We keep getting asked by snap ring makers and gearbox rebuilders for a machine that checks the gap of finished rings and sorts them. They run two sizes side by side. The small ring is 54.3 mm outside, 4 wide and 2 thick, with an 8 mm gap, and half a millimetre off must show. The large one is 245 mm outside, 8 wide and 3 thick, normally with a 72 mm gap; anything from 60 to 92 is good. I'd like one machine for both, about 10 a year.

Small rings come loose, at least 400 to a fill, and should go through at 12 a minute. Large ones are laid on by hand, no higher than 1.3 m, at 8 a minute. A few small rings always stray in among the large ones, and nobody wants to pick them out. Good large rings must come off in stacks of 20 or more with all gaps in line, ready for one person to lift out. Rejects of both sizes should leave by themselves, apart from the good ones.

It has to stand on 1.5 by 1.9 m of floor with its doors shut, under a 2.5 m ceiling, and weigh under 600 kg for their pallet trucks. They have a 230 V, 50 Hz socket, 750 W for us, and air at 5 bar. People work right next to it, so moving parts must be guarded to the usual machinery standards. Their own fitter looks after it, so motors, cylinders and bearings should be types any dealer stocks. We have the usual special-machine shop for welding, machining, sheet work and assembly, and outside firms for castings, mouldings, forgings, printed parts, springs, gears, heat treatment and coating.

The designer's answer:

**Two rings, two kinds of gap check**

A large ring weighs 127 g and a small one about 9 g, so no axis works hard. The difficulty is presenting an open, springy ring the same way every time. The rates leave 7.5 s for a large ring and 5 s for a small one.

The small gap has to be measured, since 0.5 mm matters. The large gap has a 32 mm band, and the ring must also end up with its gap in a known place. A camera could measure it, but something would still have to turn the ring. A gauge that orients as it checks does both jobs.

**One cabinet, with the feeders in front**

Two machines would double the guard and controls, and a stray small ring could not cross between them. I put both lines on one 800 x 900 mm cabinet of welded 40 x 3 tube under a 12 mm steel table. The small line is on the left and the large line on the right.

A vibrating bowl suits loose small rings. At 620 mm across it would fill most of the table and shake it, so it gets its own stand and four rubber isolators.

**The large ring finds its own gap**

Rings lie on a belt whose top is at 1,176 mm. One at a time tips onto a horn 96 mm wide, wider than any good gap, so a good ring cannot drop off it through its gap. Behind its level front the horn slopes 32 degrees, and a ring slides there while friction is below tan 32 = 0.62. It then hangs on a turning disc of 60 mm, which is the lower gap limit. When a gap over 60 reaches the top, the ring drops astride a roof-shaped saddle. A smaller gap stays on the disc.

The disc turns at 75 rpm, so its rim moves at 236 mm/s and rolls the 719 mm bore round in 3.05 s. Hard ring edges run on it, so it is case-hardened 16MnCr5.

A ring with a 72 mm gap falls about 150 mm and wedges open as it lands, by an estimated 10 to 13 mm. The landing part of the saddle is 102 mm wide: 92 plus the smaller 10, so that a ring over 92 falls even if it opens least. At 105 mm, one with a gap of 95 could stay among the good ones.

An in-line motor would occupy the space of the rake behind the spindle. The motor stands upright instead and drives through 1:1 mitre gears. Its 7.6 N m gives 366 N at the mean tooth radius of 20.8 mm, or about 50 MPa at the tooth root. The ring needs under 0.04 N m (1.25 N x 30 mm), so the 90 W motor is far larger than the task asks. Two 6306 bearings carry the shaft.

**Stacking with the gaps in line**

A comb with a 45 mm pitch and a 50 mm stroke walks the rings along the saddle onto a magazine 1.5 mm lower. The magazine has 79 mm before its stop, enough for 25 rings of 3 mm. They weigh 31 N. On flanks at 59.5 degrees with friction of 0.3, they drag with 31 / cos 59.5 x 0.3 = 18 N. Five more on the saddle add 4 N. The 10 mm rodless cylinder gives 39 N at 5 bar. The magazine rests by its rod in two notches and lifts out by a grip.

**Strays**

Between the belt's end and the horn's tip there are 64 mm. A large ring bridges this; a 54.3 mm ring falls through into a rubber-lined tray, which shakes it along to the bowl. The tray's base is 15 mm steel, widest where it overhangs its left support, because a nodding vibrator would feed the spout backward.

**The small ring is spun past a beam**

A fixed plug gauge would need each gap lined up first. Spinning the ring avoids that. The ring stands on two 6200 bearings in a nest, held back by two magnets. A rubber-tyred wheel overlaps it by 1.65 mm; spokes of about 2.5 N/mm make that 4 N. A laser reads the gap as a share of one turn, so motor speed drops out.

At 37.5 rpm the 90 mm wheel turns the ring in 0.97 s. The sensor's 0.25 ms is 0.04 mm of travel at the beam, and its spot is 0.2 mm.

An escapement releases one ring into a chute that starts at 35 degrees and drops it upright into the nest. A 25 mm cylinder (245 N) shifts the nest, under 1 kg in all, by 80 mm to the wheel. Good rings are pushed off there. Bad ones ride back and are pushed off at the loading place. Each position has its own tube and bin.

**Feeders near mains frequency**

Each linear vibrator has two leaves 80 wide, 1 thick and 46 mm free. Together they give 2 x 206,000 x 80 / 46³ = 339 N/mm. With about 3.3 kg on top, a full queue included, the track rings near 51 Hz.

The bowl's base is cast iron, whose disc alone is 37 kg, under a light cast aluminium top. The wide bowl still has more inertia about the axis, so on the isolators the base swings further than the bowl. Its eight 5 mm leaves lean 35 degrees and have a waist, which lets them give edgewise without slipping in their clamps. I estimate 53 Hz. The controllers tune from 40 to 120 Hz.

Each handover steps down: 0.5 mm from bowl to track, then 1 mm to the chute.

**Guarding that still lets rings through**

Panes all round would block the feed in front and the magazine behind. The left side has a fixed polycarbonate pane and the right a switched door; light curtains watch front and back. With 14 mm resolution and a 0.14 s stop, the reach must be 2,000 x 0.14 = 280 mm. A clear tunnel round the large rings' entry lengthens the hand's way to an estimated 283 mm.

**Making ten a year**

No moulding tool pays at this volume.

- **Frames:** sawn tube and T-slot profile. The table's screw bushes are drilled and tapped after welding, so up to 3 mm of distortion does no harm.
- **Sheet parts:** laser-cut and bent, mostly in 304 where rings slide and mostly in coated steel elsewhere; the tray is 5052 aluminium. Edges that hands meet are broken, the magazine's too, since it is carried out full; those without a drawn chamfer are brushed after cutting.
- **Station parts:** mostly 6061, milled or laser-cut from plate, and anodised; the nest is milled from 304. The small station sits on two dowels, one in a slot so that their distance may stray.
- **Bowl drive:** base and top are sand-cast, with 3 degrees of draft on the spring lugs and milled spring seats.
- **Chute:** sintered PA12, which gives curved floor and walls in one piece.
- **Bought:** motors, cylinders, bearings, mitre gears, belt, motor roller, sensors and electrics.

**Wiring, assembly and service**

Controls and valves sit on a backplate behind the key-locked right door, walled off from the ring bins. Leads and air tubes rise through eight table grommets. The comb's tubes loop to follow the rake.

The cabinet is welded and coated first, then takes its backplate, doors and table. The small station, rake, spindle and saddle follow, then bowl, loader and guard. The bowl drive's magnet gap is set to 1 mm on threaded studs.

**Check against the brief**

- **Floor and height:** met; 1,316 x 1,676 mm of 1,500 x 1,900, and 2,223 mm high under 2,500.
- **Mass under 600 kg:** to be weighed. I plan on 410 kg; the detailed parts may bring it near 470. Pallet-truck forks are usually 85 mm high and the cabinet's floor is 75 mm up, with glands under it, so how far its feet screw out and where the forks go have to be worked out.
- **Loading height:** met, 1,176 mm of 1,300.
- **Small rings, 12 a minute:** to be tested. Up to two turns (1.9 s), strokes (1.5 s) and a 0.5 s drop make 3.9 s.
- **Large rings, 8 a minute:** to be tested. Belt 1.6 s, slide 1 s, turn 3.05 s and drop 0.5 s make 6.2 s, with the rake working meanwhile. The belt holds only two rings end to end, so someone must keep laying them on. Reaching in for a full magazine breaks the rear light curtain and stops both lines; 25 x (7.5 - 6.2) = 32.5 s a stack are left for that.
- **Small gap to 0.5 mm:** to be tested; slip at the tyre is the doubt.
- **Large gap 60 to 92:** missed from 89 mm up; to be tested with limit rings at 60, 89 and 92. The upper limit moves about 3 mm with friction, and a ring just over it may lodge on the saddle. The landing part of 102 mm is there to shed every wide ring, but one that opens by 13 mm falls from 102 - 13 = 89 mm up; will the buyer accept that some good ones are lost this way? The disc must run dry.
- **400 to a fill:** to be tested. That is 3.6 kg, but rings may hook together.
- **Strays:** to be tested.
- **Stacks of 20, gaps in line:** to be tested. There is room for 25, and by the sum above the rake can push them. One person can lift the full magazine: 3.2 kg of rings and about 1.3 kg of its own.
- **Rejects leave by themselves:** to be tested for small rings, missed for large. A narrow gap stops the line until the ring is taken off the disc; a wide one falls to the table and waits for a hand. Wide rings need a chute to a bin, and narrow ones an ejector off the disc; the chute's way round the hanging good rings and the electrics under the table, and the ejector's past the horn, have to be worked out.
- **230 V, 750 W:** to be measured. The rated currents come to 5.4 A, or 1,242 VA; the coils turn only part of that into watts, but how much isn't shown. If it is over 750 W, a smaller main motor is the first saving.
- **Air at 5 bar:** to be tested at the rake, the closest case. The rings take about 22 N of its 39 N; the other 17 N must cover its own friction and the regulator's pressure loss, or it needs a larger bore.
- **Guarding:** missed at the escapement, which moves about 165 mm behind the front light curtain instead of 280; to be tested at the disc and comb. There are only 3 mm in hand, so the stopping time and the hand's way must both be measured on the first machine, and the tunnel lengthened until the way is 2 mm for each millisecond. The escapement needs a fixed clear hood, its ring openings too small for a finger to reach the teeth. A cover over the teeth alone would not do, as the slide under the track is only 230 mm behind the curtain. How the hood closes from below as well, round the vibrating track and the cylinder's air tubes, has to be worked out.
- **Stock spares:** met for motors, cylinders and bearings. The springs and the tyre come from us.

**Bare escapement teeth and stranded large rings**

The model that follows has neither the hood nor the large rejects' ways out yet. Hood, stopping time and reach hold up its release because hands are at risk; the large rejects' ways out and the buyer's answer on gaps from 89 to 92 mm do so because sorting is the machine's job.

design.py (build123d, millimetres) builds the pieces and their assembly, and ends with product, the parts list, where each made piece names the folder of its shop programs. Part 1 of 5:

FILE: design.py
"""Snap ring sorting machine: a bowl-fed gap check for small rings and a gap-finding saddle for large ones."""

import functools
import itertools
from contextlib import contextmanager
from math import atan2, cos, degrees, pi, radians, sin, sqrt, tan

from build123d import *


# Cabinet. The feeders stand at -y
CABINET_W, CABINET_D, CABINET_Z = 800, 900, 75
TABLE_T, TABLE_Z = 12, 615
TUBE, TUBE_WALL, TUBE_R, SKIN = 40, 3, 4, 2
LEG_X, LEG_Y = CABINET_W / 2 - SKIN - TUBE / 2, CABINET_D / 2 - SKIN - TUBE / 2
FRAME_Z, FRAME_TOP = CABINET_Z + SKIN, TABLE_Z - TABLE_T
OPENING, OPENING_X, OPENING_Z = 120, -240, 338
PAD, PAD_T, FOOT_THREAD = 40, 16, 16
WELD_BUSH, TABLE_BUSH = (10, 12, 0.3), (18, 12, 1.5)
DOOR_W, DOOR_H, DOOR_D, DOOR_T, DOOR_PIVOT = 806, 442, 22, 1.5, 11
DOOR_Z = FRAME_Z + TUBE + 1.6
LATCH_Y, LATCH_Z, LATCH_GRIP = 370, 358, DOOR_D + 4.8
BUTTON_BOX, BUTTON_BOX_X, BUTTON_BOX_Z, BUTTON_PITCH = (70, 240, 63), 448, 573, 55
BUTTON_BRACKET_T, BUTTON_LEAD_Z = 3, 17
TABLE_SCREWS_X = (-330, -150, 150, 330)
PANEL_X, PANEL_W, PANEL_H, PANEL_T, PANEL_SCREWS = 170, 760, 508, 3, (736, (-190, 0, 190))  # electrical backplate
PARTITION_T, SERVICE_T = 4, 4

# Guard
PROFILE, GUARD_TOP, MID_POST_X = 40, 1900, -20
POST_X, POST_Y = (CABINET_W - PROFILE) / 2, (CABINET_D - PROFILE) / 2
SLOT, SLOT_LIP, SLOT_DEPTH = 8.1, 4.5, 12.2  # slot 8 of the 40 series
PANE_T, FIXED_PANE_T, PANE_GRIP, TUNNEL_PANE_H, LEADS_Z, LOW_RAIL_SCREWS = 6, 5, 9, 260, 690, 560
CURTAIN, CURTAIN_H, CURTAIN_TOP, CURTAIN_LUG = (15, 26), (1200, 660), GUARD_TOP - PROFILE - 3, 100
TUNNEL_END, TUNNEL_SIDE_Z, TUNNEL_SIDE_SCREWS = -235, 880, (910, 1157)
GATE_Z, GATE_W, GATE_HINGE_Z, GATE_PIN = (702, 1853), 808, (860, 1660), (393, -399)
STOP_RAIL, STOP_RAIL_L, STOP_RAIL_Z, CATCH_Z = 20, 280, 1660, 1043
CONTROL_BOX, CONTROL_BOX_Z = (86, 280, 195), 1448
LIGHT_AT, LIGHT_D, LENS_H, LIGHT_BODY_H = (-365, -415), 60, 60, 122

# Bowl feeder
BOWL_AT = (-523, -780)
STAND_W, STAND_Z, STAND_TOP, STAND_LID_T, STAND_T = 500, 70, 337, 10, 3
STAND_FEET, STUD_PITCH = 460, 470
STAND_PLATE_W, STAND_PLATE_T, STAND_PLATE_Z = 496, 12, 387
ISOLATOR, ISOLATOR_R = 50, 150
DRIVE_D, SHROUD_T = 400, 1.5
DRIVE_Z = STAND_PLATE_Z + STAND_PLATE_T + ISOLATOR
DRIVE_BASE_D, DRIVE_BASE_T, DRIVE_TOP_D, DRIVE_TOP_T = DRIVE_D - 2 * SHROUD_T - 0.4, 42, 380, 20
LEAF_R, LEAF_LEAN, LEAF, LEAF_GRIP, LEAF_SCREWS = 145, 35, (50, 200, 5), 30, 24  # 35 degrees of throw on the spiral, 53 Hz
LEAF_WAIST, LEAF_WAIST_R = 15, 100
COIL_GAP, MAGNET_X, MAGNET_H, ARMATURE_T, JACK_R = 1, 45, 90, 20, 98
BOWL_D, BOWL_Z, BOWL_H, BOWL_T = 620, 706, 166, 2
BOWL_FLOOR_T, BOWL_SCREW_R, CONE_D, CONE_H = 6, 170, 490, 35
SPIRAL_W, SPIRAL_STEP, SPIRAL_RISE, SPIRAL_COUNT, OUTLET_W, OUTLET_L = 58, 45, 8.2, 16, 64, 220

# Linear vibrators, size 190, and their track
VIBRATOR_W, VIBRATOR_LEAN, VIBRATOR_ENDS, VIBRATOR_HEAD = 96, 20, (-73, 43), (-87, 92)
VIBRATOR_Z = (17, 45, 88, 113, 133)  # tops of foot, weight, magnet room, bar and head
VIBRATOR_LEAF, VIBRATOR_BOLTS, VIBRATOR_LEAF_UP = (80, 86, 1), (50, 66), 71  # the track rings at 51 Hz and the tray at 47 Hz
ADJUSTER, ADJUSTER_STUDS = (274, 116, 12), (255, 96)
FEED_AT, FEED_PLATE_Z = (-158, -288), 693
TRACK_Z, TRACK_T, TRACK_W, TRACK_GROOVE, TRACK_GAP, TRACK_END = 845, 10, 60, 3, 1.5, -120
HOPPER_AT, HOPPER_PLATE_Z = (33, -560), 723
HOPPER_BASE_T, LINER_T = 15, 2
HOPPER_HAUNCH, HOPPER_SCREWS_Y = ((-33, 82), 105), (-40, 0, 40, 80)
TRAY_X, TRAY_W, TRAY_Z, TRAY_H, TRAY_T, SPOUT_W = (-395, -95, 353), 150, 878, 47, 3, 90
OUTRIGGER_X, OUTRIGGER_Y, OUTRIGGER_SCREWS_Y, FUNNEL_POST_TOP = (65, 295), (-680, -215), (-380, -250), 1085

# Small-ring station
SMALL_RING_D, SMALL_RING_W, SMALL_RING_T, SMALL_RING_GAP = 54.3, 4, 2, 8
NEST_Y, NEST_Z, NEST_T = -60, 693, 10
LOAD_X, SHUTTLE_STROKE, STROKE = -189, 80, 50
CHECK_X = LOAD_X - SHUTTLE_STROKE
BED_T = 8
BED_Z = TABLE_Z + BED_T
RAIL_X, RAIL_Y, RAIL_L, RAIL_H, PUSH_Z, CYLINDER_X = -229, -32, 240, 16, 651, -86
ROLLER_X, ROLLER_D = 20, 30  # bearing 6200
ROLLER_Z = NEST_Z - sqrt(((SMALL_RING_D + ROLLER_D) / 2) ** 2 - ROLLER_X ** 2)
WHEEL_D, WHEEL_Z, SPIN_MOTOR_Y, SPIN_OFFSET = 90, 763.5, -88, 15
FINGER_Z, ARM_Y, ACCEPT_Z, REJECT_Z, REJECT_Y = 710, 2, 837.5, 808, 60
UPRIGHT_X, UPRIGHT_TOP, PILLAR_TOP = -164, 848, 790
EJECTOR_PILLAR_AT, CHUTE_PILLAR_AT, SENSOR_Y = (-229, 70), (-150, -98), -146
DROP, DROP_Y, DROP_SCREWS, DROP_TUBE, BIN = (60, 62), -99, 90, (70, 190), (120, 200, 170)
SLEEVE_W, SLEEVE_WALL, SLEEVE_R, BOND_LINE = 76.2, 2.5, 4, 0.1  # square tube of 3 inches
SLEEVE_Y = DROP_Y + (SLEEVE_W - DROP_TUBE[0]) / 2 - SLEEVE_WALL - BOND_LINE
CHUTE_SLOPE, CHUTE_RUN, CHUTE_R = 35, 44, 55
ESCAPE_Y, ESCAPE_W, ESCAPE_STROKE, ESCAPE_AT = (-226, -124), 14, 10, (-144, -144, 801)
WHEEL_RIM, TYRE_W, TYRE_TREAD, TYRE_SPOKES = 50, 8, 4, 15

# Large-ring station
LARGE_RING_D, LARGE_RING_W, LARGE_RING_T, LARGE_RING_GAP = 245, 8, 3, 72
GAP_LIMITS = (60, 92)  # the disc's diameter, and the widest good gap
GAP_SPREAD = 10  # a ring springs open at least so far as it lands on the saddle's flanks, so none that is too wide stays there
LINE_X, SPINDLE_Z, FENCE_Y, FENCE_T, FENCE_W, FENCE_Z = 180, 1090, -295, 6, 190, (1000, 1147)
HOUSING, HOUSING_H, HOUSING_L, ARM_T, ARM_Z, DISC_L = 96, 116, 95, 20, (1022, 1113), 45
HOUSING_Y = FENCE_Y + FENCE_T
COLUMN, COLUMN_X, COLUMN_TOP, BEAM_Z, BEAM_END = 80, -15, 1185, 875, 100
COLUMN_Y = HOUSING_Y + HOUSING_L + ARM_T + COLUMN / 2
HORN_Z, HORN_TIP, HORN_SLOPE, HORN_W, APRON_Z = 1156, -535, 32, 96, 952
NOSE_RAMP, NOSE_RAMP_ANGLE = (78, 40), 14
SADDLE_Z, SADDLE_Y, SADDLE_T, SADDLE_FLAT = 981, (-330, -65), 3, 42
SADDLE_SECTION = ((25, 0), (58, -56), (58, -79))
GUIDE_Y, GUIDE_Z, GUIDE_FLARE = (-420, -250), (620, 855, 905), 35
MAGAZINE_END, MAGAZINE_T, MAGAZINE_STOP_Y = 60, 1.5, 15  # room for 25 rings
HANGER_Y, CROSS_ROD_Z, TIE_ROD_Z, TIE_ROD_PITCH, CROSS_ROD_D, CROSS_ROD_L, SIDE_PLATE_T = 40, 999, 692, 72, 16, 286, 12
GRIP_D, GRIP_Z = 27, (1020, 1097)
GRIP_THREAD, GRIP_RELIEF, GRIP_SHANK, ROD_END_D = (8, 14), (6.2, 17), 27, 12
MODULE, TEETH, GEAR_W, GEAR_L, GEAR_MOUNT, BACKLASH = 2, 25, 12, 30, 50, 0.1
GEAR_BORE, GEAR_KEY, GEAR_KEYWAY, WHEEL_KEYWAY = 15, (5, 25, 3), {"w": 5, "to": 9.8}, {"w": 3, "to": 6.4}  # keyways of DIN 6885
GEAR_Z = HOUSING_L + 2
APEX_Y = HOUSING_Y + GEAR_Z + GEAR_MOUNT
MAIN_MOTOR_Z, MAIN_OFFSET, MOTOR_PLATE_T = 1160, 18, 12
RAKE_Y, RAKE_Z, BLADE_Y, BLADE_Z = -74, 1146, -82.5, 1105
COMB_PIVOT, COMB_W, COMB_PITCH, COMB_TEETH, COMB_TOOTH = (-57, 1040), 106, 45, 6, 45

# Pink loading unit
PINK_W, PINK_H, PINK_Y, PINK_D, PINK_T, PINK_LID_T, PINK_SEAM = 310, 1175, OUTRIGGER_Y[0], 520, 1.5, 5, 20
CHEEK_W, CHEEK_H, CHEEK_Z, CHEEK_GAP, CHEEK_NOTCH, STRAP_T = 80, 300, 925, 10, 30, 12
CHEEK_STAY = (-24, 1043)
HEAD_ROLLER_D, HEAD_ROLLER_BORE, HEAD_ROLLER_Y, HEAD_ROLLER_Z = 50, 18, -625, 1150
HEAD_ROLLER_FLAT, HEAD_ROLLER_CROWN = 125, 0.8  # the roller's straight middle, and what its diameter loses toward both ends
BELT_W, BELT_T, TAIL_ROLLER_Y, TAIL_ROLLER_L, SHELVES_Z = 250, 1, -1155, 280, (70, 400, 780, 1095)

TABLE_GROMMETS = {"post": (-335, -385), "spin": (-275, -265), "ejectors": (-235, 165), "shuttle": (-15, -72), "spindle": (-15, -215), "rake": (-15, 130), "hopper": (22, -380), "door": (335, 340)}
LEAD_HOLE, COIL_LEAD, SHROUD_CABLE_Z = 12, (40, 66), 75
DOWEL_D, DOWEL_SLOT, LEAD_IN = 6, (6.02, 8), 0.5
SHEET_BREAK, PLATE_BREAK = 0.3, 0.5  # chamfers of the cut edges that a hand meets
PITCH = {3: 0.5, 4: 0.7, 5: 0.8, 6: 1, 8: 1.25, 10: 1.5, 12: 1.75, 16: 2}
CLEARANCE = {3: 3.4, 4: 4.5, 5: 5.5, 6: 6.6, 8: 9, 10: 11, 12: 13.5, 16: 17.5}

STEEL, SHEET, STAINLESS, ALUMINIUM, EXTRUSION = "mild steel S235", "steel DC01", "stainless steel 304", "aluminium 6061-T6", "aluminium 6063-T6"
WHITE, PINK, LIGHT_PINK, BLUE, SILVER, BRIGHT = "#f6f6f2 paint", "#ff128b paint", "#ff5cb0 paint", "#12b4ff paint", "anodised aluminium", "stainless steel"

X, Y, Z = Vector(1, 0, 0), Vector(0, 1, 0), Vector(0, 0, 1)
ORIGIN, CUT, BOTH = (0, 0, 0), Mode.SUBTRACT, (-1, 1)
ALL_SIDES = (X, -X, Y, -Y, Z, -Z)
FLIP, HALF_TURN = Rot(180, 0, 0), Rot(0, 0, 180)
PIECES, HOLES = {}, []


# Features

def piece(name, **entry):
    """Enters a piece in the parts list, and keeps its holes and threads with its function."""
    def enter(make):
        @functools.cache
        @functools.wraps(make)
        def build():
            HOLES.clear()
            part = make()
            build.holes = list(HOLES)
            threads = [{"male": h.get("male", False), "d": h["tap"], "pitch": h["pitch"], "from": h["at"], "to": h["at"] + h["way"] * h["thread"]} for h in HOLES if "tap" in h]
            PIECES[name] = entry | ({"threads": threads} if threads else {}) | ({} if "bought" in entry else {"folder": make.__name__.removeprefix("make_")})
            return part
        build.title, build.material = name, entry.get("material")
        return build
    return enter


def made(name, material, finish, **more):
    return piece(name, material=material, finish=finish, **more)


def bought(name, sold_as, material, finish, grams, **more):
    return piece(name, bought=sold_as, material=material, finish=finish, grams=grams, **more)


def facing(at, way, x=None):
    return Location(Plane(Vector(at), x_dir=x, z_dir=way))


def span(size):
    """A pair (from, to) as it is; a single size about the middle."""
    return sorted(size) if isinstance(size, (tuple, list)) else [-size / 2, size / 2]


def grid(xs, ys, zs):
    each = lambda v: v if isinstance(v, (tuple, list, range)) else [v]
    return [Vector(x, y, z) for x in each(xs) for y in each(ys) for z in each(zs)]


def circle(radius, z, first=0, count=4):
    return [Vector(radius, 0, z).rotate(Axis.Z, first + 360 * k / count) for k in range(count)]


def block(x, y, z, mode=Mode.ADD):
    with Locations(Vector([sum(span(s)) / 2 for s in (x, y, z)])):
        Box(*(span(s)[1] - span(s)[0] for s in (x, y, z)), mode=mode)


def rod(d, length, way, *starts, mode=Mode.ADD):
    with Locations(*(facing(p, way) for p in starts)):
        Cylinder(d / 2, length, align=(Align.CENTER, Align.CENTER, Align.MIN), mode=mode)


def outline(*corners):
    """A sketch through corners (u, v) or (u, v, radius)."""
    with BuildSketch() as sketch:
        with BuildLine():
            Polyline(*(c[:2] for c in corners), close=True)
        make_face()
        for radius in {c[2] for c in corners if len(c) > 2 and c[2]}:
            fillet([v for v in sketch.vertices() if any(c[2:] == (radius,) and abs(c[0] - v.X) + abs(c[1] - v.Y) < 1e-4 for c in corners)], radius)
    return sketch.sketch


def oblong(u, v, radius=0):
    (u0, u1), (v0, v1) = span(u), span(v)
    return (u0, v0, radius), (u1, v0, radius), (u1, v1, radius), (u0, v1, radius)


def mirrored(*corners):
    """Corners of the right half, followed by those of the left."""
    return *corners, *((-c[0], *c[1:]) for c in reversed(corners))


def hexagon(flats):
    return [(p.X, p.Y) for p in circle(flats / sqrt(3), 0, count=6)]


def prism(axis, size, *corners, mode=Mode.ADD, place=Location()):
    """An outline extruded along "x" (corners in y, z), "y" (x, z) or "z" (x, y)."""
    (start, end), (plane, way) = span(size), {"x": (Plane.YZ, X), "y": (Plane.XZ, Y), "z": (Plane.XY, Z)}[axis]
    extrude(place * Pos(way * start) * plane.location * outline(*corners), end - start, dir=turn(place, way), mode=mode)


def turn(place, way):
    return (place * Pos(way)).position - place.position


def turned(*corners, mode=Mode.ADD, place=Location()):
    """A half section of corners (diameter, z), revolved about z."""
    revolve(place * Plane.XZ.location * outline(*((c[0] / 2, *c[1:]) for c in corners)), Axis(place.position, turn(place, Z)), mode=mode)


def folded(t, *path, radius=None):
    """The section of a bent sheet, which lies to the left of the path; the inside radius is one thickness unless given."""
    radius, points = radius or t, [Vector(p) for p in path]
    ways = [(b - a).normalized() for a, b in zip(points, points[1:])]
    right, left = [], []
    for p, a, b in zip(points, [ways[0], *ways], [*ways, ways[-1]]):
        q, side = p + Z.cross(a + b) * (t / (1 + a.dot(b))), a.cross(b).Z
        right.append((p.X, p.Y, 0 if abs(side) < 1e-9 else radius + t * (side > 0)))
        left.append((q.X, q.Y, 0 if abs(side) < 1e-9 else radius + t * (side < 0)))
    return *right, *reversed(left)


def hole(section, way, points, **kind):
    with BuildPart(mode=Mode.PRIVATE) as tool:
        turned((0, 0), *section)
    with Locations(*(facing(p, way) for p in points)):
        add(tool.part, mode=CUT)
    HOLES.extend({"at": Vector(p), "way": way} | kind for p in points)


def drilled(d, depth, way, *points, **kind):
    """A plain hole; a reamed one has a lead-in."""
    mouth, lead_in = ([(d + 2 * LEAD_IN, 0), (d, LEAD_IN)], {"cone": d + 2 * LEAD_IN}) if "ream" in kind else ([(d, 0)], {})
    hole([*mouth, (d, depth), (0, depth)], way, points, d=d, depth=depth, **kind, **lead_in)


def tapped(m, depth, way, *points, blind=False, pitch=None):
    """A tapped hole; a blind one is drilled three pitches deeper and ends in the drill's point."""
    pitch = pitch or PITCH[m]
    core = round(m - pitch + 0.01, 1)
    floor = depth + 3 * pitch * blind
    end = [(core, depth), (core, floor), (0, floor + core / 2 * tan(radians(31)))] if blind else [(0, depth)]
    hole([(m, 0), (m, depth), *end], way, points, d=core, depth=floor, tap=m, pitch=pitch, thread=depth, blind=blind)


def bolted(m, depth, way, *points, bore=0, sunk=False, tag=""):
    """A screw's clearance hole: plain, counterbored so deep for ISO 4762, or countersunk for ISO 10642."""
    d, head = CLEARANCE[m], {3: 6.5, 4: 8, 5: 10, 6: 11, 8: 14, 10: 18}.get(m)
    cone = round(2.24 * m + 0.1, 1)
    mouth = [(cone, 0), (d, (cone - d) / 2)] if sunk else [(head, 0), (head, bore), (d, bore)] if bore else [(d, 0)]
    hole([*mouth, (d, depth), (0, depth)], way, points, d=d, depth=depth, screw=m, tag=tag, seat=(cone - 2.24 * m) / 2 if sunk else bore,
         **({"cone": cone} if sunk else {"head": head} if bore else {}))


def dowel_slot(depth, way, at, along):
    """A milled slot with a lead-in, whose flanks fit a dowel."""
    (width, length), mouth = DOWEL_SLOT, facing(at, way, along)
    with BuildSketch() as slot:
        SlotOverall(length, width)
    with BuildSketch() as lead_in:
        SlotOverall(length + 2 * LEAD_IN, width + 2 * LEAD_IN)
    extrude(mouth * slot.sketch, depth, mode=CUT)
    extrude(mouth * lead_in.sketch, LEAD_IN, taper=45, mode=CUT)
    HOLES.append({"at": at, "way": way, "d": width, "depth": depth, "slot": along * (length - width)})


def dowel_seats(depth, way, first, second):
    """A reamed hole takes the first dowel and a slot that points at it the second, so their distance may stray."""
    drilled(DOWEL_D, depth, way, first, ream=True)
    dowel_slot(depth, way, second, (first - second).normalized())


def rim_faces(blank, side, t=None):
    """The outermost faces on one side; of a bent sheet t thick, the long cut faces that look that way."""
    faces = blank.faces().filter_by(GeomType.PLANE).filter_by(lambda f: f.normal_at().dot(side) > 0.999)
    return faces.filter_by(lambda f: 20 * t < f.area < t * f.outer_wire().length / 2) if t else faces.group_by(Axis(ORIGIN, side))[-1]


def break_edges(blank, size, sides=(Z, -Z), t=None):
    """Chamfers a plate's outline and windows, or the rims of a shell, on the sides named."""
    chamfer([edge for side in sides for edge in rim_faces(blank, side, t).edges() if round(edge.length, 2) != t], size)


def stud(m, length, way, start, pitch=None):
    rod(m, length, way, start)
    HOLES.append({"at": Vector(start), "way": way, "tap": m, "pitch": pitch or PITCH[m], "thread": length, "male": True})


def square_tube(length):
    prism("z", length, *oblong(TUBE, TUBE, TUBE_R))
    prism("z", length, *oblong(TUBE - 2 * TUBE_WALL, TUBE - 2 * TUBE_WALL, TUBE_R - TUBE_WALL), mode=CUT)


def slotted_profile(size, length, tap_ends=()):
    """T-slot profile 20, 40 or 80 along z; the core bores at the ends named (0 the lower, 1 the upper) are tapped M8."""
    groove = [(3.1, 0), (3.1, 1.8), (5.5, 1.8), (5.5, 3.2), (2.7, 6)] if size < PROFILE else [(SLOT / 2, 0), (SLOT / 2, SLOT_LIP), (10, SLOT_LIP), (10, 7), (5, SLOT_DEPTH)]
    cores = span(PROFILE) if size > PROFILE else [0]
    side = [(c + u, v - size / 2, 0) for c in cores for u, v in reversed(mirrored(*groove))] + [(size / 2, -size / 2, 1.5 if size < PROFILE else 3)]
    prism("z", length, *((u * c - v * s, u * s + v * c, r) for c, s in ((1, 0), (0, 1), (-1, 0), (0, -1)) for u, v, r in side))
    ends = span(length)
    rod(4.2 if size < PROFILE else 6.8, ends[1] - ends[0], Z, *grid(cores, cores, ends[0]), mode=CUT)
    if size > PROFILE:
        prism("z", length, *mirrored((12, -25), (12, -12), (25, -12), (25, 12), (12, 12), (12, 25)), mode=CUT)
    for k in tap_ends:
        tapped(8, 22, Z * (1 - 2 * k), *grid(cores, cores, ends[k]))


# Cabinet: a welded tube frame under sheet walls. Frame

@made("Cabinet leg", STEEL, WHITE)
def make_cabinet_leg():
    with BuildPart() as leg:
        square_tube((0, FRAME_TOP - FRAME_Z))
    return leg.part


def weld_bush(d, length, groove):
    """The seam fills the chamfer at its top, and is dressed flush."""
    with BuildPart() as bush:
        turned((0, 0), (d - 2 * groove, 0), (d, -groove), (d, 0.5 - length), (d - 1, -length), (0, -length))
        tapped(6, length, -Z, ORIGIN)
    return bush.part


@made("Weld bush", STEEL, WHITE)
def make_weld_bush():
    """Welded flush into a thin wall, it gives a screw its full thread."""
    return weld_bush(*WELD_BUSH)


@made("Table bush", STEEL, WHITE)
def make_table_bush():
    """Welded in solid, then drilled and tapped to the table's pattern; it is wide enough for the frame's 3 mm of distortion."""
    return weld_bush(*TABLE_BUSH)


def bush_holes(way, *points, bush=WELD_BUSH):
    drilled(bush[0] + 0.1, TUBE_WALL, way, *points, tag="bush", seat=0)


@made("Floor rail", STEEL, WHITE)
def make_floor_rail():
    with BuildPart() as rail:
        square_tube(2 * LEG_X - TUBE)
    return rail.part


@made("End rail", STEEL, WHITE)
def make_end_rail():
    with BuildPart() as rail:
        square_tube(2 * LEG_X - TUBE)
        bush_holes(-X, *grid(TUBE / 2, 0, TABLE_SCREWS_X), bush=TABLE_BUSH)
    return rail.part


@made("Door sill", STEEL, WHITE)
def make_door_sill():
    with BuildPart() as rail:
        square_tube(2 * LEG_Y - TUBE)
        bush_holes(Y, (TUBE / 2 + SKIN - DOOR_PIVOT, -TUBE / 2, DOOR_PIVOT - DOOR_W / 2))
    return rail.part


@made("Door lintel", STEEL, WHITE)
def make_door_lintel():
    level = FRAME_TOP - TUBE / 2 - BUTTON_BOX_Z - BUTTON_LEAD_Z
    with BuildPart() as rail:
        square_tube(2 * LEG_Y - TUBE)
        bush_holes(-Y, (TUBE / 2 + SKIN - DOOR_PIVOT, TUBE / 2, DOOR_PIVOT - DOOR_W / 2))
        bush_holes(-X, *grid(TUBE / 2, level, span(100)))
        drilled(LEAD_HOLE, TUBE, -X, (TUBE / 2, level, 0))  # cable to the button box
    return rail.part


@made("Cross rail", STEEL, WHITE)
def make_cross_rail():
    with BuildPart() as rail:
        square_tube(2 * LEG_Y - TUBE)
    return rail.part


@made("Partition", STEEL, WHITE)
def make_partition():
    """Carries one end of the backplate, and closes the electrics off from the ring bins."""
    with BuildPart() as strip:
        block((PANEL_W / 2 - 22, CABINET_D / 2 - SKIN), FRAME_TOP - FRAME_Z - 2 * TUBE, (-PARTITION_T, 0))
        tapped(5, PARTITION_T, -Z, *grid(PANEL_SCREWS[0] / 2, PANEL_SCREWS[1], 0))
    return strip.part


@made("End wall", SHEET, WHITE)
def make_end_wall():
    with BuildPart() as wall:
        block(CABINET_W, (0, FRAME_TOP - CABINET_Z), SKIN)
        prism("z", SKIN, *oblong(OPENING, OPENING, 2), place=Pos(OPENING_X, OPENING_Z - CABINET_Z), mode=CUT)
        break_edges(wall, SHEET_BREAK)
    return wall.part


MAINS_INLET, AIR_INLET, VALVE_INLET = (PANEL_X + 25, -320), (PANEL_X + 20, 260), (PANEL_X + 25, -250)


@made("Cabinet floor", SHEET, WHITE)
def make_cabinet_floor():
    with BuildPart() as floor:
        block(CABINET_W, CABINET_D - 2 * SKIN, (0, SKIN))
        break_edges(floor, SHEET_BREAK)
        drilled(20, SKIN, Z, *grid(span(2 * LEG_X), span(2 * LEG_Y), 0))
        drilled(20.3, SKIN, Z, MAINS_INLET, AIR_INLET)
        drilled(12.3, SKIN, Z, VALVE_INLET)
    return floor.part


@made("Foot pad", STEEL, WHITE)
def make_foot_pad():
    with BuildPart() as pad:
        prism("z", (-PAD_T, 0), *oblong(PAD, PAD, 2))
        tapped(FOOT_THREAD, PAD_T, -Z, ORIGIN)
    return pad.part


@bought("Cabinet foot", "machine levelling foot M16 x 100, pad 100", "steel", "zinc steel", 520)
def make_cabinet_foot():
    with BuildPart() as foot:
        turned((0, 0), (100, 0), (100, 17), (40, 32), (18, 32), (18, 36), (0, 36))
        prism("z", (36, 48), *hexagon(24))
        stud(FOOT_THREAD, 100, Z, (0, 0, 48))
    return foot.part


@made("Door stop", STEEL, WHITE)
def make_door_stop():
    with BuildPart() as stop:
        prism("z", (0, 4), (-20, 0), (20, 0), (20, -18, 3), (-20, -18, 3))
    return stop.part


@made("Cabinet door", SHEET, WHITE)
def make_cabinet_door():
    w, edge = DOOR_W / 2, 3 * DOOR_T
    with BuildPart() as door:
        prism("z", (edge, DOOR_H - edge), *folded(DOOR_T, (-DOOR_D, -w), (0, -w), (0, w), (-DOOR_D, w)))
        prism("y", DOOR_W - 2 * edge, *folded(DOOR_T, (-DOOR_D, 0), (0, 0), (0, DOOR_H), (-DOOR_D, DOOR_H)))
        drilled(8.3, DOOR_T, Z, *grid(-DOOR_PIVOT, DOOR_PIVOT - w, (0, DOOR_H - DOOR_T)))
        drilled(22.3, DOOR_T, -X, (0, LATCH_Y, LATCH_Z - DOOR_Z))
    return door.part


@bought("Door pivot", "shoulder screw ISO 7379 8 x 10, M6", "steel", "blackened steel", 11)
def make_door_pivot():
    with BuildPart() as screw:
        turned((0, 0), (8, 0), (8, 10), (13, 10), (13, 15.5), (0, 15.5))
        prism("z", (12, 15.5), *hexagon(4), mode=CUT)
        stud(6, 11, -Z, ORIGIN)
    return screw.part


LATCH = "quarter-turn latch 22 mm with wing handle, detent and key lock"  # the right door, before the electrics, has a key of its own


@bought("Latch housing", LATCH, "zinc", "chrome", 45)
def make_latch_housing():
    with BuildPart() as housing:
        rod(28, 2, Z, ORIGIN)
        stud(22, 18, -Z, ORIGIN, pitch=1.5)
        for x, y in itertools.permutations(((8.2, 10), (-4, -2.05))):  # stops of the quarter turn
            block(x, y, (-21, -18))
        rod(10.1, 20, -Z, (0, 0, 2), mode=CUT)
    return housing.part


@bought("Latch handle", LATCH, "zinc", "black plastic", 50)
def make_latch_handle():
    with BuildPart() as handle:
        prism("y", 8, (-16, 2.1), (20, 2.1), (-3, 26, 2))
        prism("y", 8, (-9, 6), (10, 6), (-2, 19), mode=CUT)
        turned((0, 3), (10, 3), (10, -18.1), (16, -18.1), (16, -LATCH_GRIP), (0, -LATCH_GRIP))
        block((7, 10), 4, (-21, -18.1))
        block(8, 8, (-LATCH_GRIP - 2.8, -LATCH_GRIP))
        tapped(5, 12, Z, (0, 0, -LATCH_GRIP - 2.8))
    return handle.part


@made("Latch cam", STEEL, "zinc steel")
def make_latch_cam():
    with BuildPart() as cam:
        prism("z", (-3, 0), *oblong(18, (-9, 32), 4))
        block(8.2, 8.2, (-3, 0), CUT)
    return cam.part


@bought("Panel nut", "hexagon panel nut M22 x 1.5", "steel", "zinc steel", 12)
def make_panel_nut():
    with BuildPart() as nut:
        prism("z", (0, 6), *hexagon(27))
        tapped(22, 6, Z, ORIGIN, pitch=1.5)
    return nut.part


BED_SCREWS, BED_DOWELS = grid((-340, -70), (-110, 115), 0), (Vector(-340, -80), Vector(-70, 90))
COLUMN_SCREWS = [Vector(COLUMN_X, y) + p for y in (COLUMN_Y, BEAM_END - COLUMN / 2) for p in grid(span(PROFILE), span(PROFILE), 0)]


@made("Table", STEEL, WHITE)
def make_table():
    under = Vector(0, 0, -TABLE_T)
    with BuildPart() as table:
        prism("z", (-TABLE_T, 0), *oblong(CABINET_W, CABINET_D, 2))
        for x in (CHECK_X, LOAD_X):
            prism("z", (-TABLE_T, 0), *oblong(*DROP, 6), place=Pos(x, DROP_Y), mode=CUT)
        break_edges(table, PLATE_BREAK)
        drilled(32, TABLE_T, -Z, *TABLE_GROMMETS.values())
        bolted(6, TABLE_T, -Z, *grid(TABLE_SCREWS_X, span(2 * LEG_Y), 0), sunk=True, tag="frame")
        bolted(8, TABLE_T, Z, *grid(span(2 * POST_X), span(2 * POST_Y), -TABLE_T), (MID_POST_X, -POST_Y, -TABLE_T), *(p + under for p in COLUMN_SCREWS), sunk=True, tag="posts")
        bolted(6, TABLE_T, Z, *grid([LINE_X + x for x in span(CROSS_ROD_L + SIDE_PLATE_T)], [HANGER_Y + y for y in span(TIE_ROD_PITCH)], -TABLE_T), tag="side plates")
        bolted(6, TABLE_T, Z, *grid(OUTRIGGER_X, OUTRIGGER_SCREWS_Y, -TABLE_T), tag="outriggers")
        tapped(6, TABLE_T, -Z, *BED_SCREWS, *grid(span(2 * POST_X), span(LOW_RAIL_SCREWS), 0), *grid(span(LOW_RAIL_SCREWS), POST_Y, 0))
        drilled(DOWEL_D, TABLE_T, -Z, *BED_DOWELS, ream=True)
        tapped(10, TABLE_T, -Z, *(Vector(FEED_AT) + p for p in grid(span(ADJUSTER_STUDS[1]), span(ADJUSTER_STUDS[0]), 0)))
        tapped(5, TABLE_T, Z, *grid(RAIL_X, [DROP_Y + y for y in span(DROP_SCREWS)], -TABLE_T))
    return table.part


def grommet(d, bore, wall):
    with BuildPart() as bush:
        turned((bore, 1.5), (d + 4, 1.5), (d + 4, 0), (d, 0), (d, -wall), (d + 1, -wall), (d - 1, -wall - 2.5), (bore, -wall - 2.5))
    return bush.part


@bought("Table grommet", "rubber cable grommet for a 32 mm hole in 12 mm plate", "rubber", "black rubber", 6, flexible=True)
def make_table_grommet():
    return grommet(32, 27, TABLE_T)


@bought("Lead grommet", "rubber cable grommet for a 12 mm hole in 2 mm sheet", "rubber", "light grey plastic", 1, flexible=True)
def make_lead_grommet():
    return grommet(LEAD_HOLE, 7, SKIN)


@bought("Lintel grommet", "long rubber cable grommet for a 12 mm hole, 43 long", "rubber", "light grey plastic", 4, flexible=True)
def make_lintel_grommet():
    return grommet(LEAD_HOLE, 8, TUBE + BUTTON_BRACKET_T)


BUTTONS_Y = [k * BUTTON_PITCH for k in (-1, 0, 1, 2)]
BUTTON_BOX_Y, BUTTON_SCREWS_Y = ([BUTTON_PITCH / 2 + y for y in span(BUTTON_BOX[1] - less)] for less in (0, 20))


@made("Button bracket", STEEL, WHITE)
def make_button_bracket():
    middle, t = BUTTON_BOX_X - LEG_X - TUBE / 2, BUTTON_BRACKET_T
    with BuildPart() as bracket:
        prism("y", BUTTON_BOX_Y, *folded(t, (0, BUTTON_LEAD_Z + 12), (0, -t), (middle + BUTTON_BOX[0] / 2, -t)))
        bolted(6, t, -X, *grid(t, span(100), BUTTON_LEAD_Z), tag="frame")
        drilled(LEAD_HOLE, t, X, (0, 0, BUTTON_LEAD_Z))
        bolted(4, t, Z, *grid(middle, BUTTON_SCREWS_Y, -t), tag="box")
    return bracket.part


@bought("Button box", "control station box, four 22 mm holes, 240 x 70 x 63", "ABS", "white plastic", 260)
def make_button_box():
    (w, _, h), (front, back) = BUTTON_BOX, BUTTON_BOX_Y
    with BuildPart() as box:
        prism("z", (0, h), *oblong(w, BUTTON_BOX_Y, 4))
        block(w - 5, (front + 2.5, back - 2.5), (7, h - 5), CUT)
        tapped(22, 5, -Z, *grid(0, BUTTONS_Y, h), pitch=1.5)
        rod(10, 13, Z, *grid(0, BUTTON_SCREWS_Y, 0))
        tapped(4, 11, Z, *grid(0, BUTTON_SCREWS_Y, 0))
        rod(10, 3, X, (-w / 2, 0, BUTTON_LEAD_Z), mode=CUT)
    return box.part


def push_button(*head):
    with BuildPart() as button:
        turned((0, 0), *head)
        stud(22, 12, -Z, ORIGIN, pitch=1.5)
        block(11, 18, (-54, -12))
    return button.part


@bought("Start button", "push button 22 mm, green, 1 NO, 24 V 3 A", "PA6", "green plastic", 35)
def make_start_button():
    return push_button((29, 0), (29, 11), (22, 11), (22, 16), (0, 16))


@bought("Reset button", "push button 22 mm, blue, 1 NO, 24 V 3 A", "PA6", "blue plastic", 35)
def make_reset_button():
    return push_button((29, 0), (29, 11), (22, 11), (22, 13), (0, 13))


@bought("Stop button", "push button 22 mm, black, 1 NC, 24 V 3 A", "PA6", "black plastic", 35)
def make_stop_button():
    return push_button((29, 0), (29, 11), (22, 11), (22, 20), (0, 20))


@bought("Emergency stop", "emergency stop button 22 mm, low 30 mm head, 2 NC, 24 V 3 A", "PA6", "red plastic", 55)
def make_emergency_stop():
    return push_button((27, 0), (27, 3), (18, 3), (18, 9), (30, 9), (30, 17), (20, 24), (0, 24))


# Guard: the top end and top right rails have a button-head screw in each end of the core, whose head sits in the slot of the post or rail it meets and is reached through a cross hole.
# Its sides are glazed. Light curtains watch the open back and front: they cut the drives in 0.14 s, which asks for 280 mm to the nearest nip

GUARD_H = GUARD_TOP - TABLE_Z


def key_holes(way, *heights):
    drilled(7, PROFILE - 2 * SLOT_DEPTH, way, *(way * (SLOT_DEPTH - PROFILE / 2) + Z * z for z in heights))


@made("Tall post", EXTRUSION, WHITE)
def make_tall_post():
    with BuildPart() as post:
        slotted_profile(PROFILE, (0, GUARD_H), [0])
        for way in (X, Y):
            key_holes(way, GUARD_H - PROFILE / 2)
    return post.part


@made("Short post", EXTRUSION, WHITE)
def make_short_post():
    with BuildPart() as post:
        slotted_profile(PROFILE, (0, GUARD_H - PROFILE), [0, 1])
    return post.part


@made("Top end rail", EXTRUSION, WHITE)
def make_top_end_rail():
    with BuildPart() as rail:
        slotted_profile(PROFILE, 2 * POST_X - PROFILE, [0, 1])
        bolted(8, PROFILE, -X, (PROFILE / 2, 0, MID_POST_X), bore=13)
    return rail.part


@made("Top right rail", EXTRUSION, WHITE)
def make_top_right_rail():
    with BuildPart() as rail:
        slotted_profile(PROFILE, 2 * POST_Y - PROFILE, [0, 1])
    return rail.part


@made("Top left rail", EXTRUSION, WHITE)
def make_top_left_rail():
    with BuildPart() as rail:
        slotted_profile(PROFILE, CABINET_D)
        break_edges(rail, SHEET_BREAK)
        key_holes(Y, *span(2 * POST_Y))
        bolted(8, PROFILE, -X, *grid(PROFILE / 2, 0, span(2 * POST_Y)), bore=13)
    return rail.part


@made("Low side rail", EXTRUSION, WHITE)
def make_low_side_rail():
    with BuildPart() as rail:
        slotted_profile(PROFILE, 2 * POST_Y - PROFILE)
        bolted(6, PROFILE, -X, *grid(PROFILE / 2, 0, span(LOW_RAIL_SCREWS)), bore=13)
    return rail.part


@made("Low back rail", EXTRUSION, WHITE)
def make_low_back_rail():
    with BuildPart() as rail:
        slotted_profile(PROFILE, 2 * POST_X - PROFILE)
        bolted(6, PROFILE, -X, *grid(PROFILE / 2, 0, span(LOW_RAIL_SCREWS)), bore=13)
    return rail.part


@made("Stop rail", EXTRUSION, WHITE)
def make_stop_rail():
    with BuildPart() as rail:
        slotted_profile(STOP_RAIL, (PROFILE / 2 - STOP_RAIL_L, PROFILE / 2))
        break_edges(rail, SHEET_BREAK)
        bolted(6, STOP_RAIL, X, (-STOP_RAIL / 2, 0, 0))
    return rail.part


@bought("Post cap", "end cap for profile 40 x 40, with barbed pin", "PA6", "black plastic", 5)
def make_post_cap():
    with BuildPart() as cap:
        prism("z", (0, 3), *oblong(PROFILE, PROFILE, 3))
        turned((0, 0), *((d, -z - k) for z in (0, 3, 6) for d, k in ((6.2, 0), (6.2, 1), (6.88, 1), (6.88, 2))), (6.2, -9), (0, -9))  # barbs of 7.2, drawn as squeezed in the bore
    return cap.part


@bought("Slot nut", "T-slot nut for profile, slot 8, M6, drop-in with ball, steel", "mild steel", "zinc steel", 13.8)
def make_slot_nut():
    with BuildPart() as nut:
        prism("x", (-8, 14), *mirrored((4.35, -6.4), (6.75, -4), (6.75, 0), (3.9, 0), (3.9, 1.2)))
        with Locations((11.65, 0, -5.95)):
            Sphere(1.75)
        tapped(6, 7.6, -Z, (0, 0, 1.2))
    return nut.part


CORNER_SCREW = 22


@bought("Corner bracket", "die-cast corner bracket 36 x 36 for slot 8", "zinc", "aluminium", 40)
def make_corner_bracket():
    with BuildPart() as bracket:
        prism("y", 28, (0, 0), (0, 36), (-4, 36), (-36, 4), (-36, 0))
        block((-36, -4), 20, (4, 36), CUT)
        bolted(6, 4, X, (-4, 0, CORNER_SCREW), tag="post")
        bolted(6, 4, -Z, (-CORNER_SCREW, 0, 4), tag="rail")
    return bracket.part


@made("Side pane", "PC", "clear")
def make_side_pane():  # it has 4 mm to grow in width and height
    with BuildPart() as pane:
        block(2 * POST_Y - PROFILE + 2 * PANE_GRIP, (0, round(GUARD_H - 2 * PROFILE + 2 * SLOT_DEPTH) - 4), FIXED_PANE_T)
        rod(30, FIXED_PANE_T, Z, *grid(span(LOW_RAIL_SCREWS), 0, -FIXED_PANE_T / 2), mode=CUT)  # clears the rail's screws
    return pane.part


def glazing_strip(length):
    """Its lips grip the pane."""
    with BuildPart() as strip:
        prism("z", (0, length), *mirrored((FIXED_PANE_T / 2, SLOT_DEPTH - 1), (FIXED_PANE_T / 2 - 0.2, 0), (SLOT / 2, 0), (SLOT / 2, SLOT_LIP), (SLOT / 2 + 0.4, SLOT_LIP), (3.5, SLOT_DEPTH)))
    return strip.part


@bought("Pane gasket", "glazing strip for slot 8, for panes of 4 to 6 mm, 1205 long", "PP", "light grey plastic", 47, flexible=True)
def make_pane_gasket():
    return glazing_strip(GUARD_H - 2 * PROFILE)


@bought("Tunnel gasket", "glazing strip for slot 8, for panes of 4 to 6 mm, 260 long", "PP", "light grey plastic", 10, flexible=True)
def make_tunnel_gasket():
    return glazing_strip(TUNNEL_PANE_H)


@made("Tunnel pane", "PC", "clear")
def make_tunnel_pane():  # behind the pink unit, it closes the front below the rings' tunnel
    with BuildPart() as pane:
        block((MID_POST_X + PROFILE / 2 - PANE_GRIP, POST_X - PROFILE / 2 + PANE_GRIP), (0, TUNNEL_PANE_H), FIXED_PANE_T)
        for x in OUTRIGGER_X:
            prism("z", FIXED_PANE_T, *oblong(PROFILE + 6, 2 * PROFILE + 6, 5), place=Pos(x, 0), mode=CUT)
        rod(30, FIXED_PANE_T, Z, (TABLE_GROMMETS["hopper"][0], LEADS_Z - TABLE_Z, -FIXED_PANE_T / 2), mode=CUT)
    return pane.part


def curtain_stick(height):
    """It stands beside a post and looks along x; its two lugs reach round to the post's slot."""
    (t, w), edge = CURTAIN, PROFILE / 2
    with BuildPart() as stick:
        prism("z", height, *oblong((-t, 0), (edge, edge + w), 1.5))
        block((-0.5, 0), (edge + w - 10, edge + w - 2), height - 4, CUT)  # window
        for side in BOTH:
            z = side * (height / 2 - CURTAIN_LUG)
            prism("x", (0, 2), *oblong((-10, edge + 12), (z - 10, z + 10), 3))
            bolted(6, 2, -X, (2, 0, z), tag=side)
    return stick.part


CURTAIN_STICK = "safety light curtain stick, type 4, 14 mm, sender and receiver in one, with blanking and cascade, 24 V 3 W"


@bought("Long light curtain", f"{CURTAIN_STICK}, 1200 high", "aluminium", WHITE, 520)
def make_long_light_curtain():
    return curtain_stick(CURTAIN_H[0])


@bought("Short light curtain", f"{CURTAIN_STICK}, 660 high", "aluminium", WHITE, 300)
def make_short_light_curtain():  # over the tunnel
    return curtain_stick(CURTAIN_H[1])


@made("Guard door", "PC", "clear")
def make_guard_door():
    with BuildPart() as pane:
        prism("z", (0, PANE_T), *oblong(GATE_W, (0, GATE_Z[1] - GATE_Z[0]), 5))
        bolted(5, PANE_T, Z, *grid(GATE_PIN[1] + 32, [z + dz - GATE_Z[0] for z in GATE_HINGE_Z for dz in span(30)], 0), tag="hinges")
        bolted(5, PANE_T, Z, *grid(GATE_W / 2 - 20, [CATCH_Z + dz - GATE_Z[0] for dz in span(80)], 0), tag="handle")
    return pane.part


HINGE = "guard door hinge for slot 8, 180 degrees"


@bought("Hinge frame leaf", HINGE, "zinc", "aluminium", 50)
def make_hinge_frame_leaf():
    with BuildPart() as leaf:
        block((-23, 6), (-11, -6), 76)
        for z in ((-22, -12), (12, 22)):
            prism("z", z, (-5, -6), (5, -6), (5, 5, 4), (-5, 5, 4))
        rod(5, 24, Z, (0, 0, -12))
        bolted(6, 5, -Y, *grid(POST_X - GATE_PIN[0], -6, span(62)))
    return leaf.part


@bought("Hinge door leaf", HINGE, "zinc", "aluminium", 50)
def make_hinge_door_leaf():
    pane = POST_X - PROFILE / 2 + PANE_T - GATE_PIN[0]
    with BuildPart() as leaf:
        rod(7.8, 23.9, Z, (0, 0, -12))
        block((pane, 0), (-3.9, 3.9), (-12, 11.9))
        block((pane, -5), (0, 4), (-12, 11.9))
        block((pane, pane + 7), (0, 42), 46)
        rod(5.1, 24, Z, (0, 0, -12), mode=CUT)
        tapped(5, 7, X, *grid(pane, 32, span(30)))
    return leaf.part


@bought("Door handle", "bridge handle 80, brass inserts M5", "PA6", "black plastic", 45)
def make_door_handle():
    with BuildPart() as handle:
        prism("x", 16, *mirrored((47, 0), (47, 32, 10)))
        prism("x", 16, *oblong(66, (5, 24), 4), mode=CUT)
        tapped(5, 10, Z, *grid(0, span(80), 0))
    return handle.part


STRIKER_T = 2


@bought("Door switch", "magnetic door catch 40 N with safety switch, 2 NC, 24 V", "PBT", "white plastic", 70)
def make_door_switch():
    with BuildPart() as switch:
        prism("y", (-56, 12), *oblong((-27, 0), 42, 2))
        block((-STRIKER_T, 0), (-56, -PROFILE / 2), 42, CUT)
        bolted(6, 27, X, *grid(-27, 0, span(26)), bore=21)
    return switch.part


@bought("Door striker", "coded striker plate 100 x 24 for the magnetic door catch", "steel", "zinc steel", 36)
def make_door_striker():
    with BuildPart() as striker:
        prism("z", (-STRIKER_T, 0), *oblong(24, 100, 4))
        bolted(5, STRIKER_T, Z, *grid(0, span(80), -STRIKER_T))
    return striker.part


BOX_SCREWS = grid(0, (-CONTROL_BOX[1] + 9, -9), span(CONTROL_BOX[2] - 18))

@bought("Control box", "plastic control box 280 x 195 x 86, base", "ABS", "white plastic", 520)
def make_control_box():
    w, d, h = CONTROL_BOX
    with BuildPart() as box:
        prism("x", (5, w), *oblong((-d, 0), h, 5))
        block((5, w - 3), (4 - d, -4), h - 32, CUT)
        block((5, w - 3), (16 - d, -16), h - 6, CUT)
        tapped(4, 12, X, *(p + X * 5 for p in BOX_SCREWS))
        bolted(6, 4, Y, *grid(PROFILE / 2, -4, span(130)))
        rod(10, 3, Z, (PROFILE / 2, -60, -h / 2), mode=CUT)
    return box.part


@made("Box clamp bar", STEEL, "zinc steel")
def make_box_clamp_bar():  # spreads the screws' load over the end wall
    with BuildPart() as bar:
        prism("y", (-8, -4), *oblong((6, PROFILE), 156, 3))
        bolted(6, 4, Y, *grid(PROFILE / 2, -8, span(130)))
    return bar.part


@bought("Control box lid", "lid for the 280 x 195 control box, with 7 inch cut-out", "ABS", "white plastic", 180)
def make_control_box_lid():
    w, d, h = CONTROL_BOX
    with BuildPart() as lid:
        prism("x", (0, 5), *oblong((-d, 0), h, 5))
        block((0, 2), (-d / 2 - 101, -d / 2 + 101), 148, CUT)
        block((0, 5), (-d / 2 - 96, -d / 2 + 96), 138, CUT)
        bolted(4, 5, X, *BOX_SCREWS, sunk=True)
    return lid.part


@bought("Touch panel", "touch panel 7 inch, 24 V 8 W, snap-in", "ABS", "dark grey plastic", 560)
def make_touch_panel():
    with BuildPart() as panel:
        block((0, 2), 201, 147)
        block((2, 34), 191.6, 137.6)
        prism("z", 30, (5, -96.5), (9, -95.5), (9, 95.5), (5, 96.5))
    return panel.part


LIGHT = "LED tower light, red, yellow, green, 24 V 4 W, with foot"


@bought("Light body", LIGHT, "ABS", "white plastic", 200)
def make_light_body():
    with BuildPart() as body:
        turned((0, 0), (70, 0), (70, 11), (17, 11), (17, 44), (LIGHT_D, 44), (LIGHT_D, LIGHT_BODY_H), (0, LIGHT_BODY_H))
        bolted(6, 11, -Z, (-POST_X - LIGHT_AT[0], 23, 11), bore=5, tag="side")
        bolted(6, 11, -Z, (23, -POST_Y - LIGHT_AT[1], 11), bore=5, tag="end")
    return body.part


def lens(d, height):
    with BuildPart() as tier:
        turned((0, 0), (d, 0), (d, height - 1), (d - 2, height), (0, height))
    return tier.part


@bought("Green lens", LIGHT, "PC", "#1fe01e plastic", 50)
def make_green_lens():
    return lens(LIGHT_D - 3, LENS_H)


@bought("Yellow lens", LIGHT, "PC", "#ffee1f plastic", 50)
def make_yellow_lens():
    return lens(LIGHT_D - 5, LENS_H)


@bought("Red lens", LIGHT, "PC", "#f01818 plastic", 50)
def make_red_lens():
    return lens(LIGHT_D - 7, LENS_H)


@bought("Light cap", LIGHT, "ABS", "white plastic", 20)
def make_light_cap():
    return lens(LIGHT_D, 21)


# Bowl feeder: stand

STAND_SHELL_H = STAND_TOP - STAND_LID_T - STAND_Z


@made("Stand shell", STEEL, WHITE)
def make_stand_shell():
    w = STAND_W / 2
    with BuildPart() as shell:
        prism("z", (0, STAND_SHELL_H), *folded(STAND_T, (-w, 0), (-w, -w), (w, -w), (w, 0)))
        break_edges(shell, SHEET_BREAK)
    return shell.part


@made("Stand floor", STEEL, WHITE)
def make_stand_floor():
    with BuildPart() as floor:
        prism("z", (0, 6), *oblong(STAND_W - 2 * STAND_T, STAND_W - 2 * STAND_T, 5))
        prism("z", (0, 6), *oblong(380, 380, 60), mode=CUT)
        break_edges(floor, PLATE_BREAK)
        drilled(18, 6, Z, *grid(span(STAND_FEET), span(STAND_FEET), 0))
    return floor.part


@made("Stand lid", STEEL, WHITE)
def make_stand_lid():
    with BuildPart() as lid:
        prism("z", (-STAND_LID_T, 0), *oblong(STAND_W, STAND_W, 2 * STAND_T))
        prism("z", (-STAND_LID_T, 0), *oblong(380, 380, 60), mode=CUT)
        break_edges(lid, PLATE_BREAK)
        tapped(10, STAND_LID_T, -Z, *grid(span(STUD_PITCH), span(STUD_PITCH), 0))
    return lid.part


@made("Stand plate", STEEL, WHITE)
def make_stand_plate():
    with BuildPart() as plate:
        prism("z", (0, STAND_PLATE_T), *oblong(STAND_PLATE_W, STAND_PLATE_W, 5))
        rod(180, STAND_PLATE_T, Z, ORIGIN, mode=CUT)
        break_edges(plate, PLATE_BREAK)
        drilled(11, STAND_PLATE_T, Z, *grid(span(STUD_PITCH), span(STUD_PITCH), 0))
        bolted(10, STAND_PLATE_T, Z, *circle(ISOLATOR_R, 0), sunk=True)
    return plate.part


@bought("Stand foot", "machine levelling foot M16 x 100, pad 86.5", "steel", "zinc steel", 350)
def make_stand_foot():
    with BuildPart() as foot:
        turned((0, 0), (86.5, 0), (86.5, 3), (66, 12), (30, 14), (0, 14))
        prism("z", (14, 23), *hexagon(27))
        stud(FOOT_THREAD, 100, Z, (0, 0, 23))
    return foot.part


BUFFER = "rubber buffer mount 50 x 50 M10, two tapped holes"


@bought("Isolator plate", BUFFER, "zinc steel", "zinc steel", 43.3)
def make_isolator_plate():
    with BuildPart() as plate:
        turned((0, 0), (ISOLATOR - 0.6, 0), (ISOLATOR - 0.6, 2.5), (15.6, 2.5), (15.6, 11), (0, 11))
        tapped(10, 10, Z, ORIGIN)
    return plate.part


@bought("Isolator rubber", BUFFER, "rubber, 55 shore a", "white plastic", 99, flexible=True)
def make_isolator_rubber():
    with BuildPart() as rubber:
        rod(ISOLATOR, ISOLATOR - 5, Z, (0, 0, 2.5))
        rod(15.6, 11, Z, ORIGIN, (0, 0, ISOLATOR - 11), mode=CUT)
    return rubber.part


# Bowl feeder

LEAF_RISE = (BOWL_Z - DRIVE_TOP_T - DRIVE_Z - DRIVE_BASE_T) / 2
PACK_T, DRIVE_PAD = 2 * LEAF[2] + 1, (218, 2)
PACKS = [Rot(0, 0, 45 + 90 * k) * Pos(LEAF_R, 0, LEAF_RISE) * Rot(LEAF_LEAN - 90, 0, 0) for k in range(4)]  # z is square to the leaves, +y runs down them
LEAF_BOLT = (LEAF[1] - LEAF_GRIP) / 2
SHROUD_SCREWS, SHROUD_CABLE = [X.rotate(Axis.Z, a) for a in range(15, 180, 50)], X.rotate(Axis.Z, 80)
DRIVE_EARTH = facing(SHROUD_CABLE * 50 + Z * DRIVE_PAD[1], Z, SHROUD_CABLE.cross(Z))


def pad_and_lugs(disc, stock=0):
    """A pad in the middle, and four cast lugs that lean with the spring packs, 3 degrees of draft on their other sides."""
    for k in range(4):
        place = Rot(0, 0, 45 + 90 * k) * Pos(LEAF_R, 0)
        loft([place * outline(*oblong(56, (8, 65), 3)), place * Pos(0, 0, 38) * outline(*oblong(52, (10, 38), 3))], ruled=True)
    fillet([edge for face in disc.faces().filter_by(Plane.XY) if abs(face.center().Z) < 1e-6 for wire in face.inner_wires() for edge in wire.edges()], 3)
    d, h = DRIVE_PAD
    turned((0, 0), (d + 4 * h, 0), (d - 4 * stock, h + stock), (0, h + stock))


def spring_seats():
    for pack in PACKS:
        prism("z", (-PACK_T / 2, 5), *oblong(70, (0, LEAF[1] / 2 + 0.5)), place=pack, mode=CUT)
        tapped(10, 23, turn(pack, -Z), *((pack * Pos(x, LEAF_BOLT, -PACK_T / 2)).position for x in span(LEAF_SCREWS)), blind=True)


@made("Drive base", "cast iron", WHITE)
def make_drive_base():
    d = DRIVE_BASE_D
    with BuildPart() as base:
        rod(d, DRIVE_BASE_T, -Z, ORIGIN)
        pad_and_lugs(base)
        spring_seats()
        bolted(10, DRIVE_BASE_T, -Z, *circle(ISOLATOR_R, 0), sunk=True)
        tapped(12, 22, -Z, *circle(JACK_R, DRIVE_PAD[1]), blind=True)
        tapped(4, 8, -Z, DRIVE_EARTH.position, blind=True)
        for way in SHROUD_SCREWS:
            tapped(5, 10, -way, way * (d / 2) - Z * 20, blind=True)
    return base.part


ARMATURE_SCREWS = 64


@made("Drive top", "aluminium A356", "aluminium")
def make_drive_top():
    with BuildPart() as top:
        rod(DRIVE_TOP_D, DRIVE_TOP_T, -Z, ORIGIN)
        pad_and_lugs(top)
        spring_seats()
        tapped(8, DRIVE_TOP_T + DRIVE_PAD[1], -Z, *grid(span(2 * MAGNET_X), span(ARMATURE_SCREWS), DRIVE_PAD[1]))
        tapped(8, DRIVE_TOP_T, Z, *circle(BOWL_SCREW_R, -DRIVE_TOP_T))
        tapped(12, DRIVE_TOP_T + DRIVE_PAD[1], Z, (0, 0, -DRIVE_TOP_T))
    return top.part


@made("Bowl leaf spring", "spring steel", "blackened steel")
def make_bowl_leaf_spring():
    """Its waist lets it give edgewise as the bowl turns, so that its ends don't slip in their clamps."""
    with BuildPart() as leaf:
        prism("z", (0, LEAF[2]), *oblong(*LEAF[:2], 3))
        rod(2 * LEAF_WAIST_R, LEAF[2], Z, *grid(span(LEAF_WAIST + 2 * LEAF_WAIST_R), 0, 0), mode=CUT)
        drilled(10.5, LEAF[2], Z, *grid(span(LEAF_SCREWS), span(2 * LEAF_BOLT), 0))
    return leaf.part


def pack_plate(t):
    with BuildPart() as plate:
        prism("z", (0, t), *oblong(LEAF[0], LEAF_GRIP, 3))
        bolted(10, t, -Z, *grid(span(LEAF_SCREWS), 0, t))
    return plate.part


@made("Leaf spacer", SHEET, "zinc steel")
def make_leaf_spacer():
    return pack_plate(PACK_T - 2 * LEAF[2])


@made("Leaf clamp", STEEL, "zinc steel")
def make_leaf_clamp():
    return pack_plate(6)


@made("Magnet plate", STEEL, "zinc steel")
def make_magnet_plate():
    with BuildPart() as plate:
        rod(DRIVE_PAD[0] + 8, 12, -Z, ORIGIN)
        drilled(13.5, 12, -Z, *circle(JACK_R, 0))
        tapped(8, 12, -Z, *grid(span(2 * MAGNET_X), span(120), 0))
    return plate.part


BOWL_MAGNET = "vibrator electromagnet actuator 230 V 50 Hz half wave, 1.5 A, with armature"


@bought("Bowl magnet", BOWL_MAGNET, "steel and copper", "dark grey paint", 3200)
def make_bowl_magnet():
    with BuildPart() as magnet:
        block(40, 140, (0, 6))
        block(40, 96, (6, 28))
        for y in ((-48, -32), 32, (32, 48)):
            block(40, y, (28, MAGNET_H))
        prism("z", (30, MAGNET_H - 4), *oblong(68, 60, 10))
        bolted(8, 6, -Z, *grid(0, span(120), 6))
    return magnet.part


@bought("Bowl armature", BOWL_MAGNET, "electrical steel", "blackened steel", 570)
def make_bowl_armature():
    with BuildPart() as armature:
        block(40, 96, (0, ARMATURE_T))
        bolted(8, ARMATURE_T, Z, *grid(0, span(ARMATURE_SCREWS), 0), bore=9)
    return armature.part


@made("Drive shroud", SHEET, WHITE)
def make_drive_shroud():
    h, r = BOWL_Z - DRIVE_Z - 2, DRIVE_D / 2
    with BuildPart() as shroud:
        turned(*oblong((DRIVE_D - 2 * SHROUD_T, DRIVE_D), (0, h)))
        block(1, (0, DRIVE_D), (0, h), CUT)  # seam
        break_edges(shroud, SHEET_BREAK, ALL_SIDES, SHROUD_T)
        for way in SHROUD_SCREWS:
            bolted(5, SHROUD_T + 0.5, -way, way * r + Z * (DRIVE_BASE_T - 20))
        drilled(12.3, SHROUD_T + 0.5, -SHROUD_CABLE, SHROUD_CABLE * r + Z * SHROUD_CABLE_Z)
    return shroud.part


# Bowl feeder: bowl, TIG welded

OUTLET_Z, NOTCH = TRACK_Z + 0.5 - BOWL_T - BOWL_Z, 38
BOWL_R = BOWL_D / 2 - BOWL_T


@made("Bowl wall", STAINLESS, "#f0f0ec paint", inside=BRIGHT)
def make_bowl_wall():
    with BuildPart() as wall:
        turned(*oblong((2 * BOWL_R, BOWL_D), (0, BOWL_H)))
        break_edges(wall, SHEET_BREAK)
        prism("z", (OUTLET_Z, BOWL_H), (0, 0), (BOWL_D, 0), (BOWL_D, BOWL_D * tan(radians(NOTCH))), mode=CUT)
    return wall.part


@made("Bowl floor", STAINLESS, BRIGHT)
def make_bowl_floor():
    """Carries wall and spiral beyond the drive's top; it is stiff enough that they don't rock in time with the magnets."""
    with BuildPart() as floor:
        rod(2 * BOWL_R, BOWL_FLOOR_T, Z, ORIGIN)
        bolted(8, BOWL_FLOOR_T, -Z, *circle(BOWL_SCREW_R, BOWL_FLOOR_T))
        drilled(12.5, BOWL_FLOOR_T, Z, ORIGIN)
    return floor.part
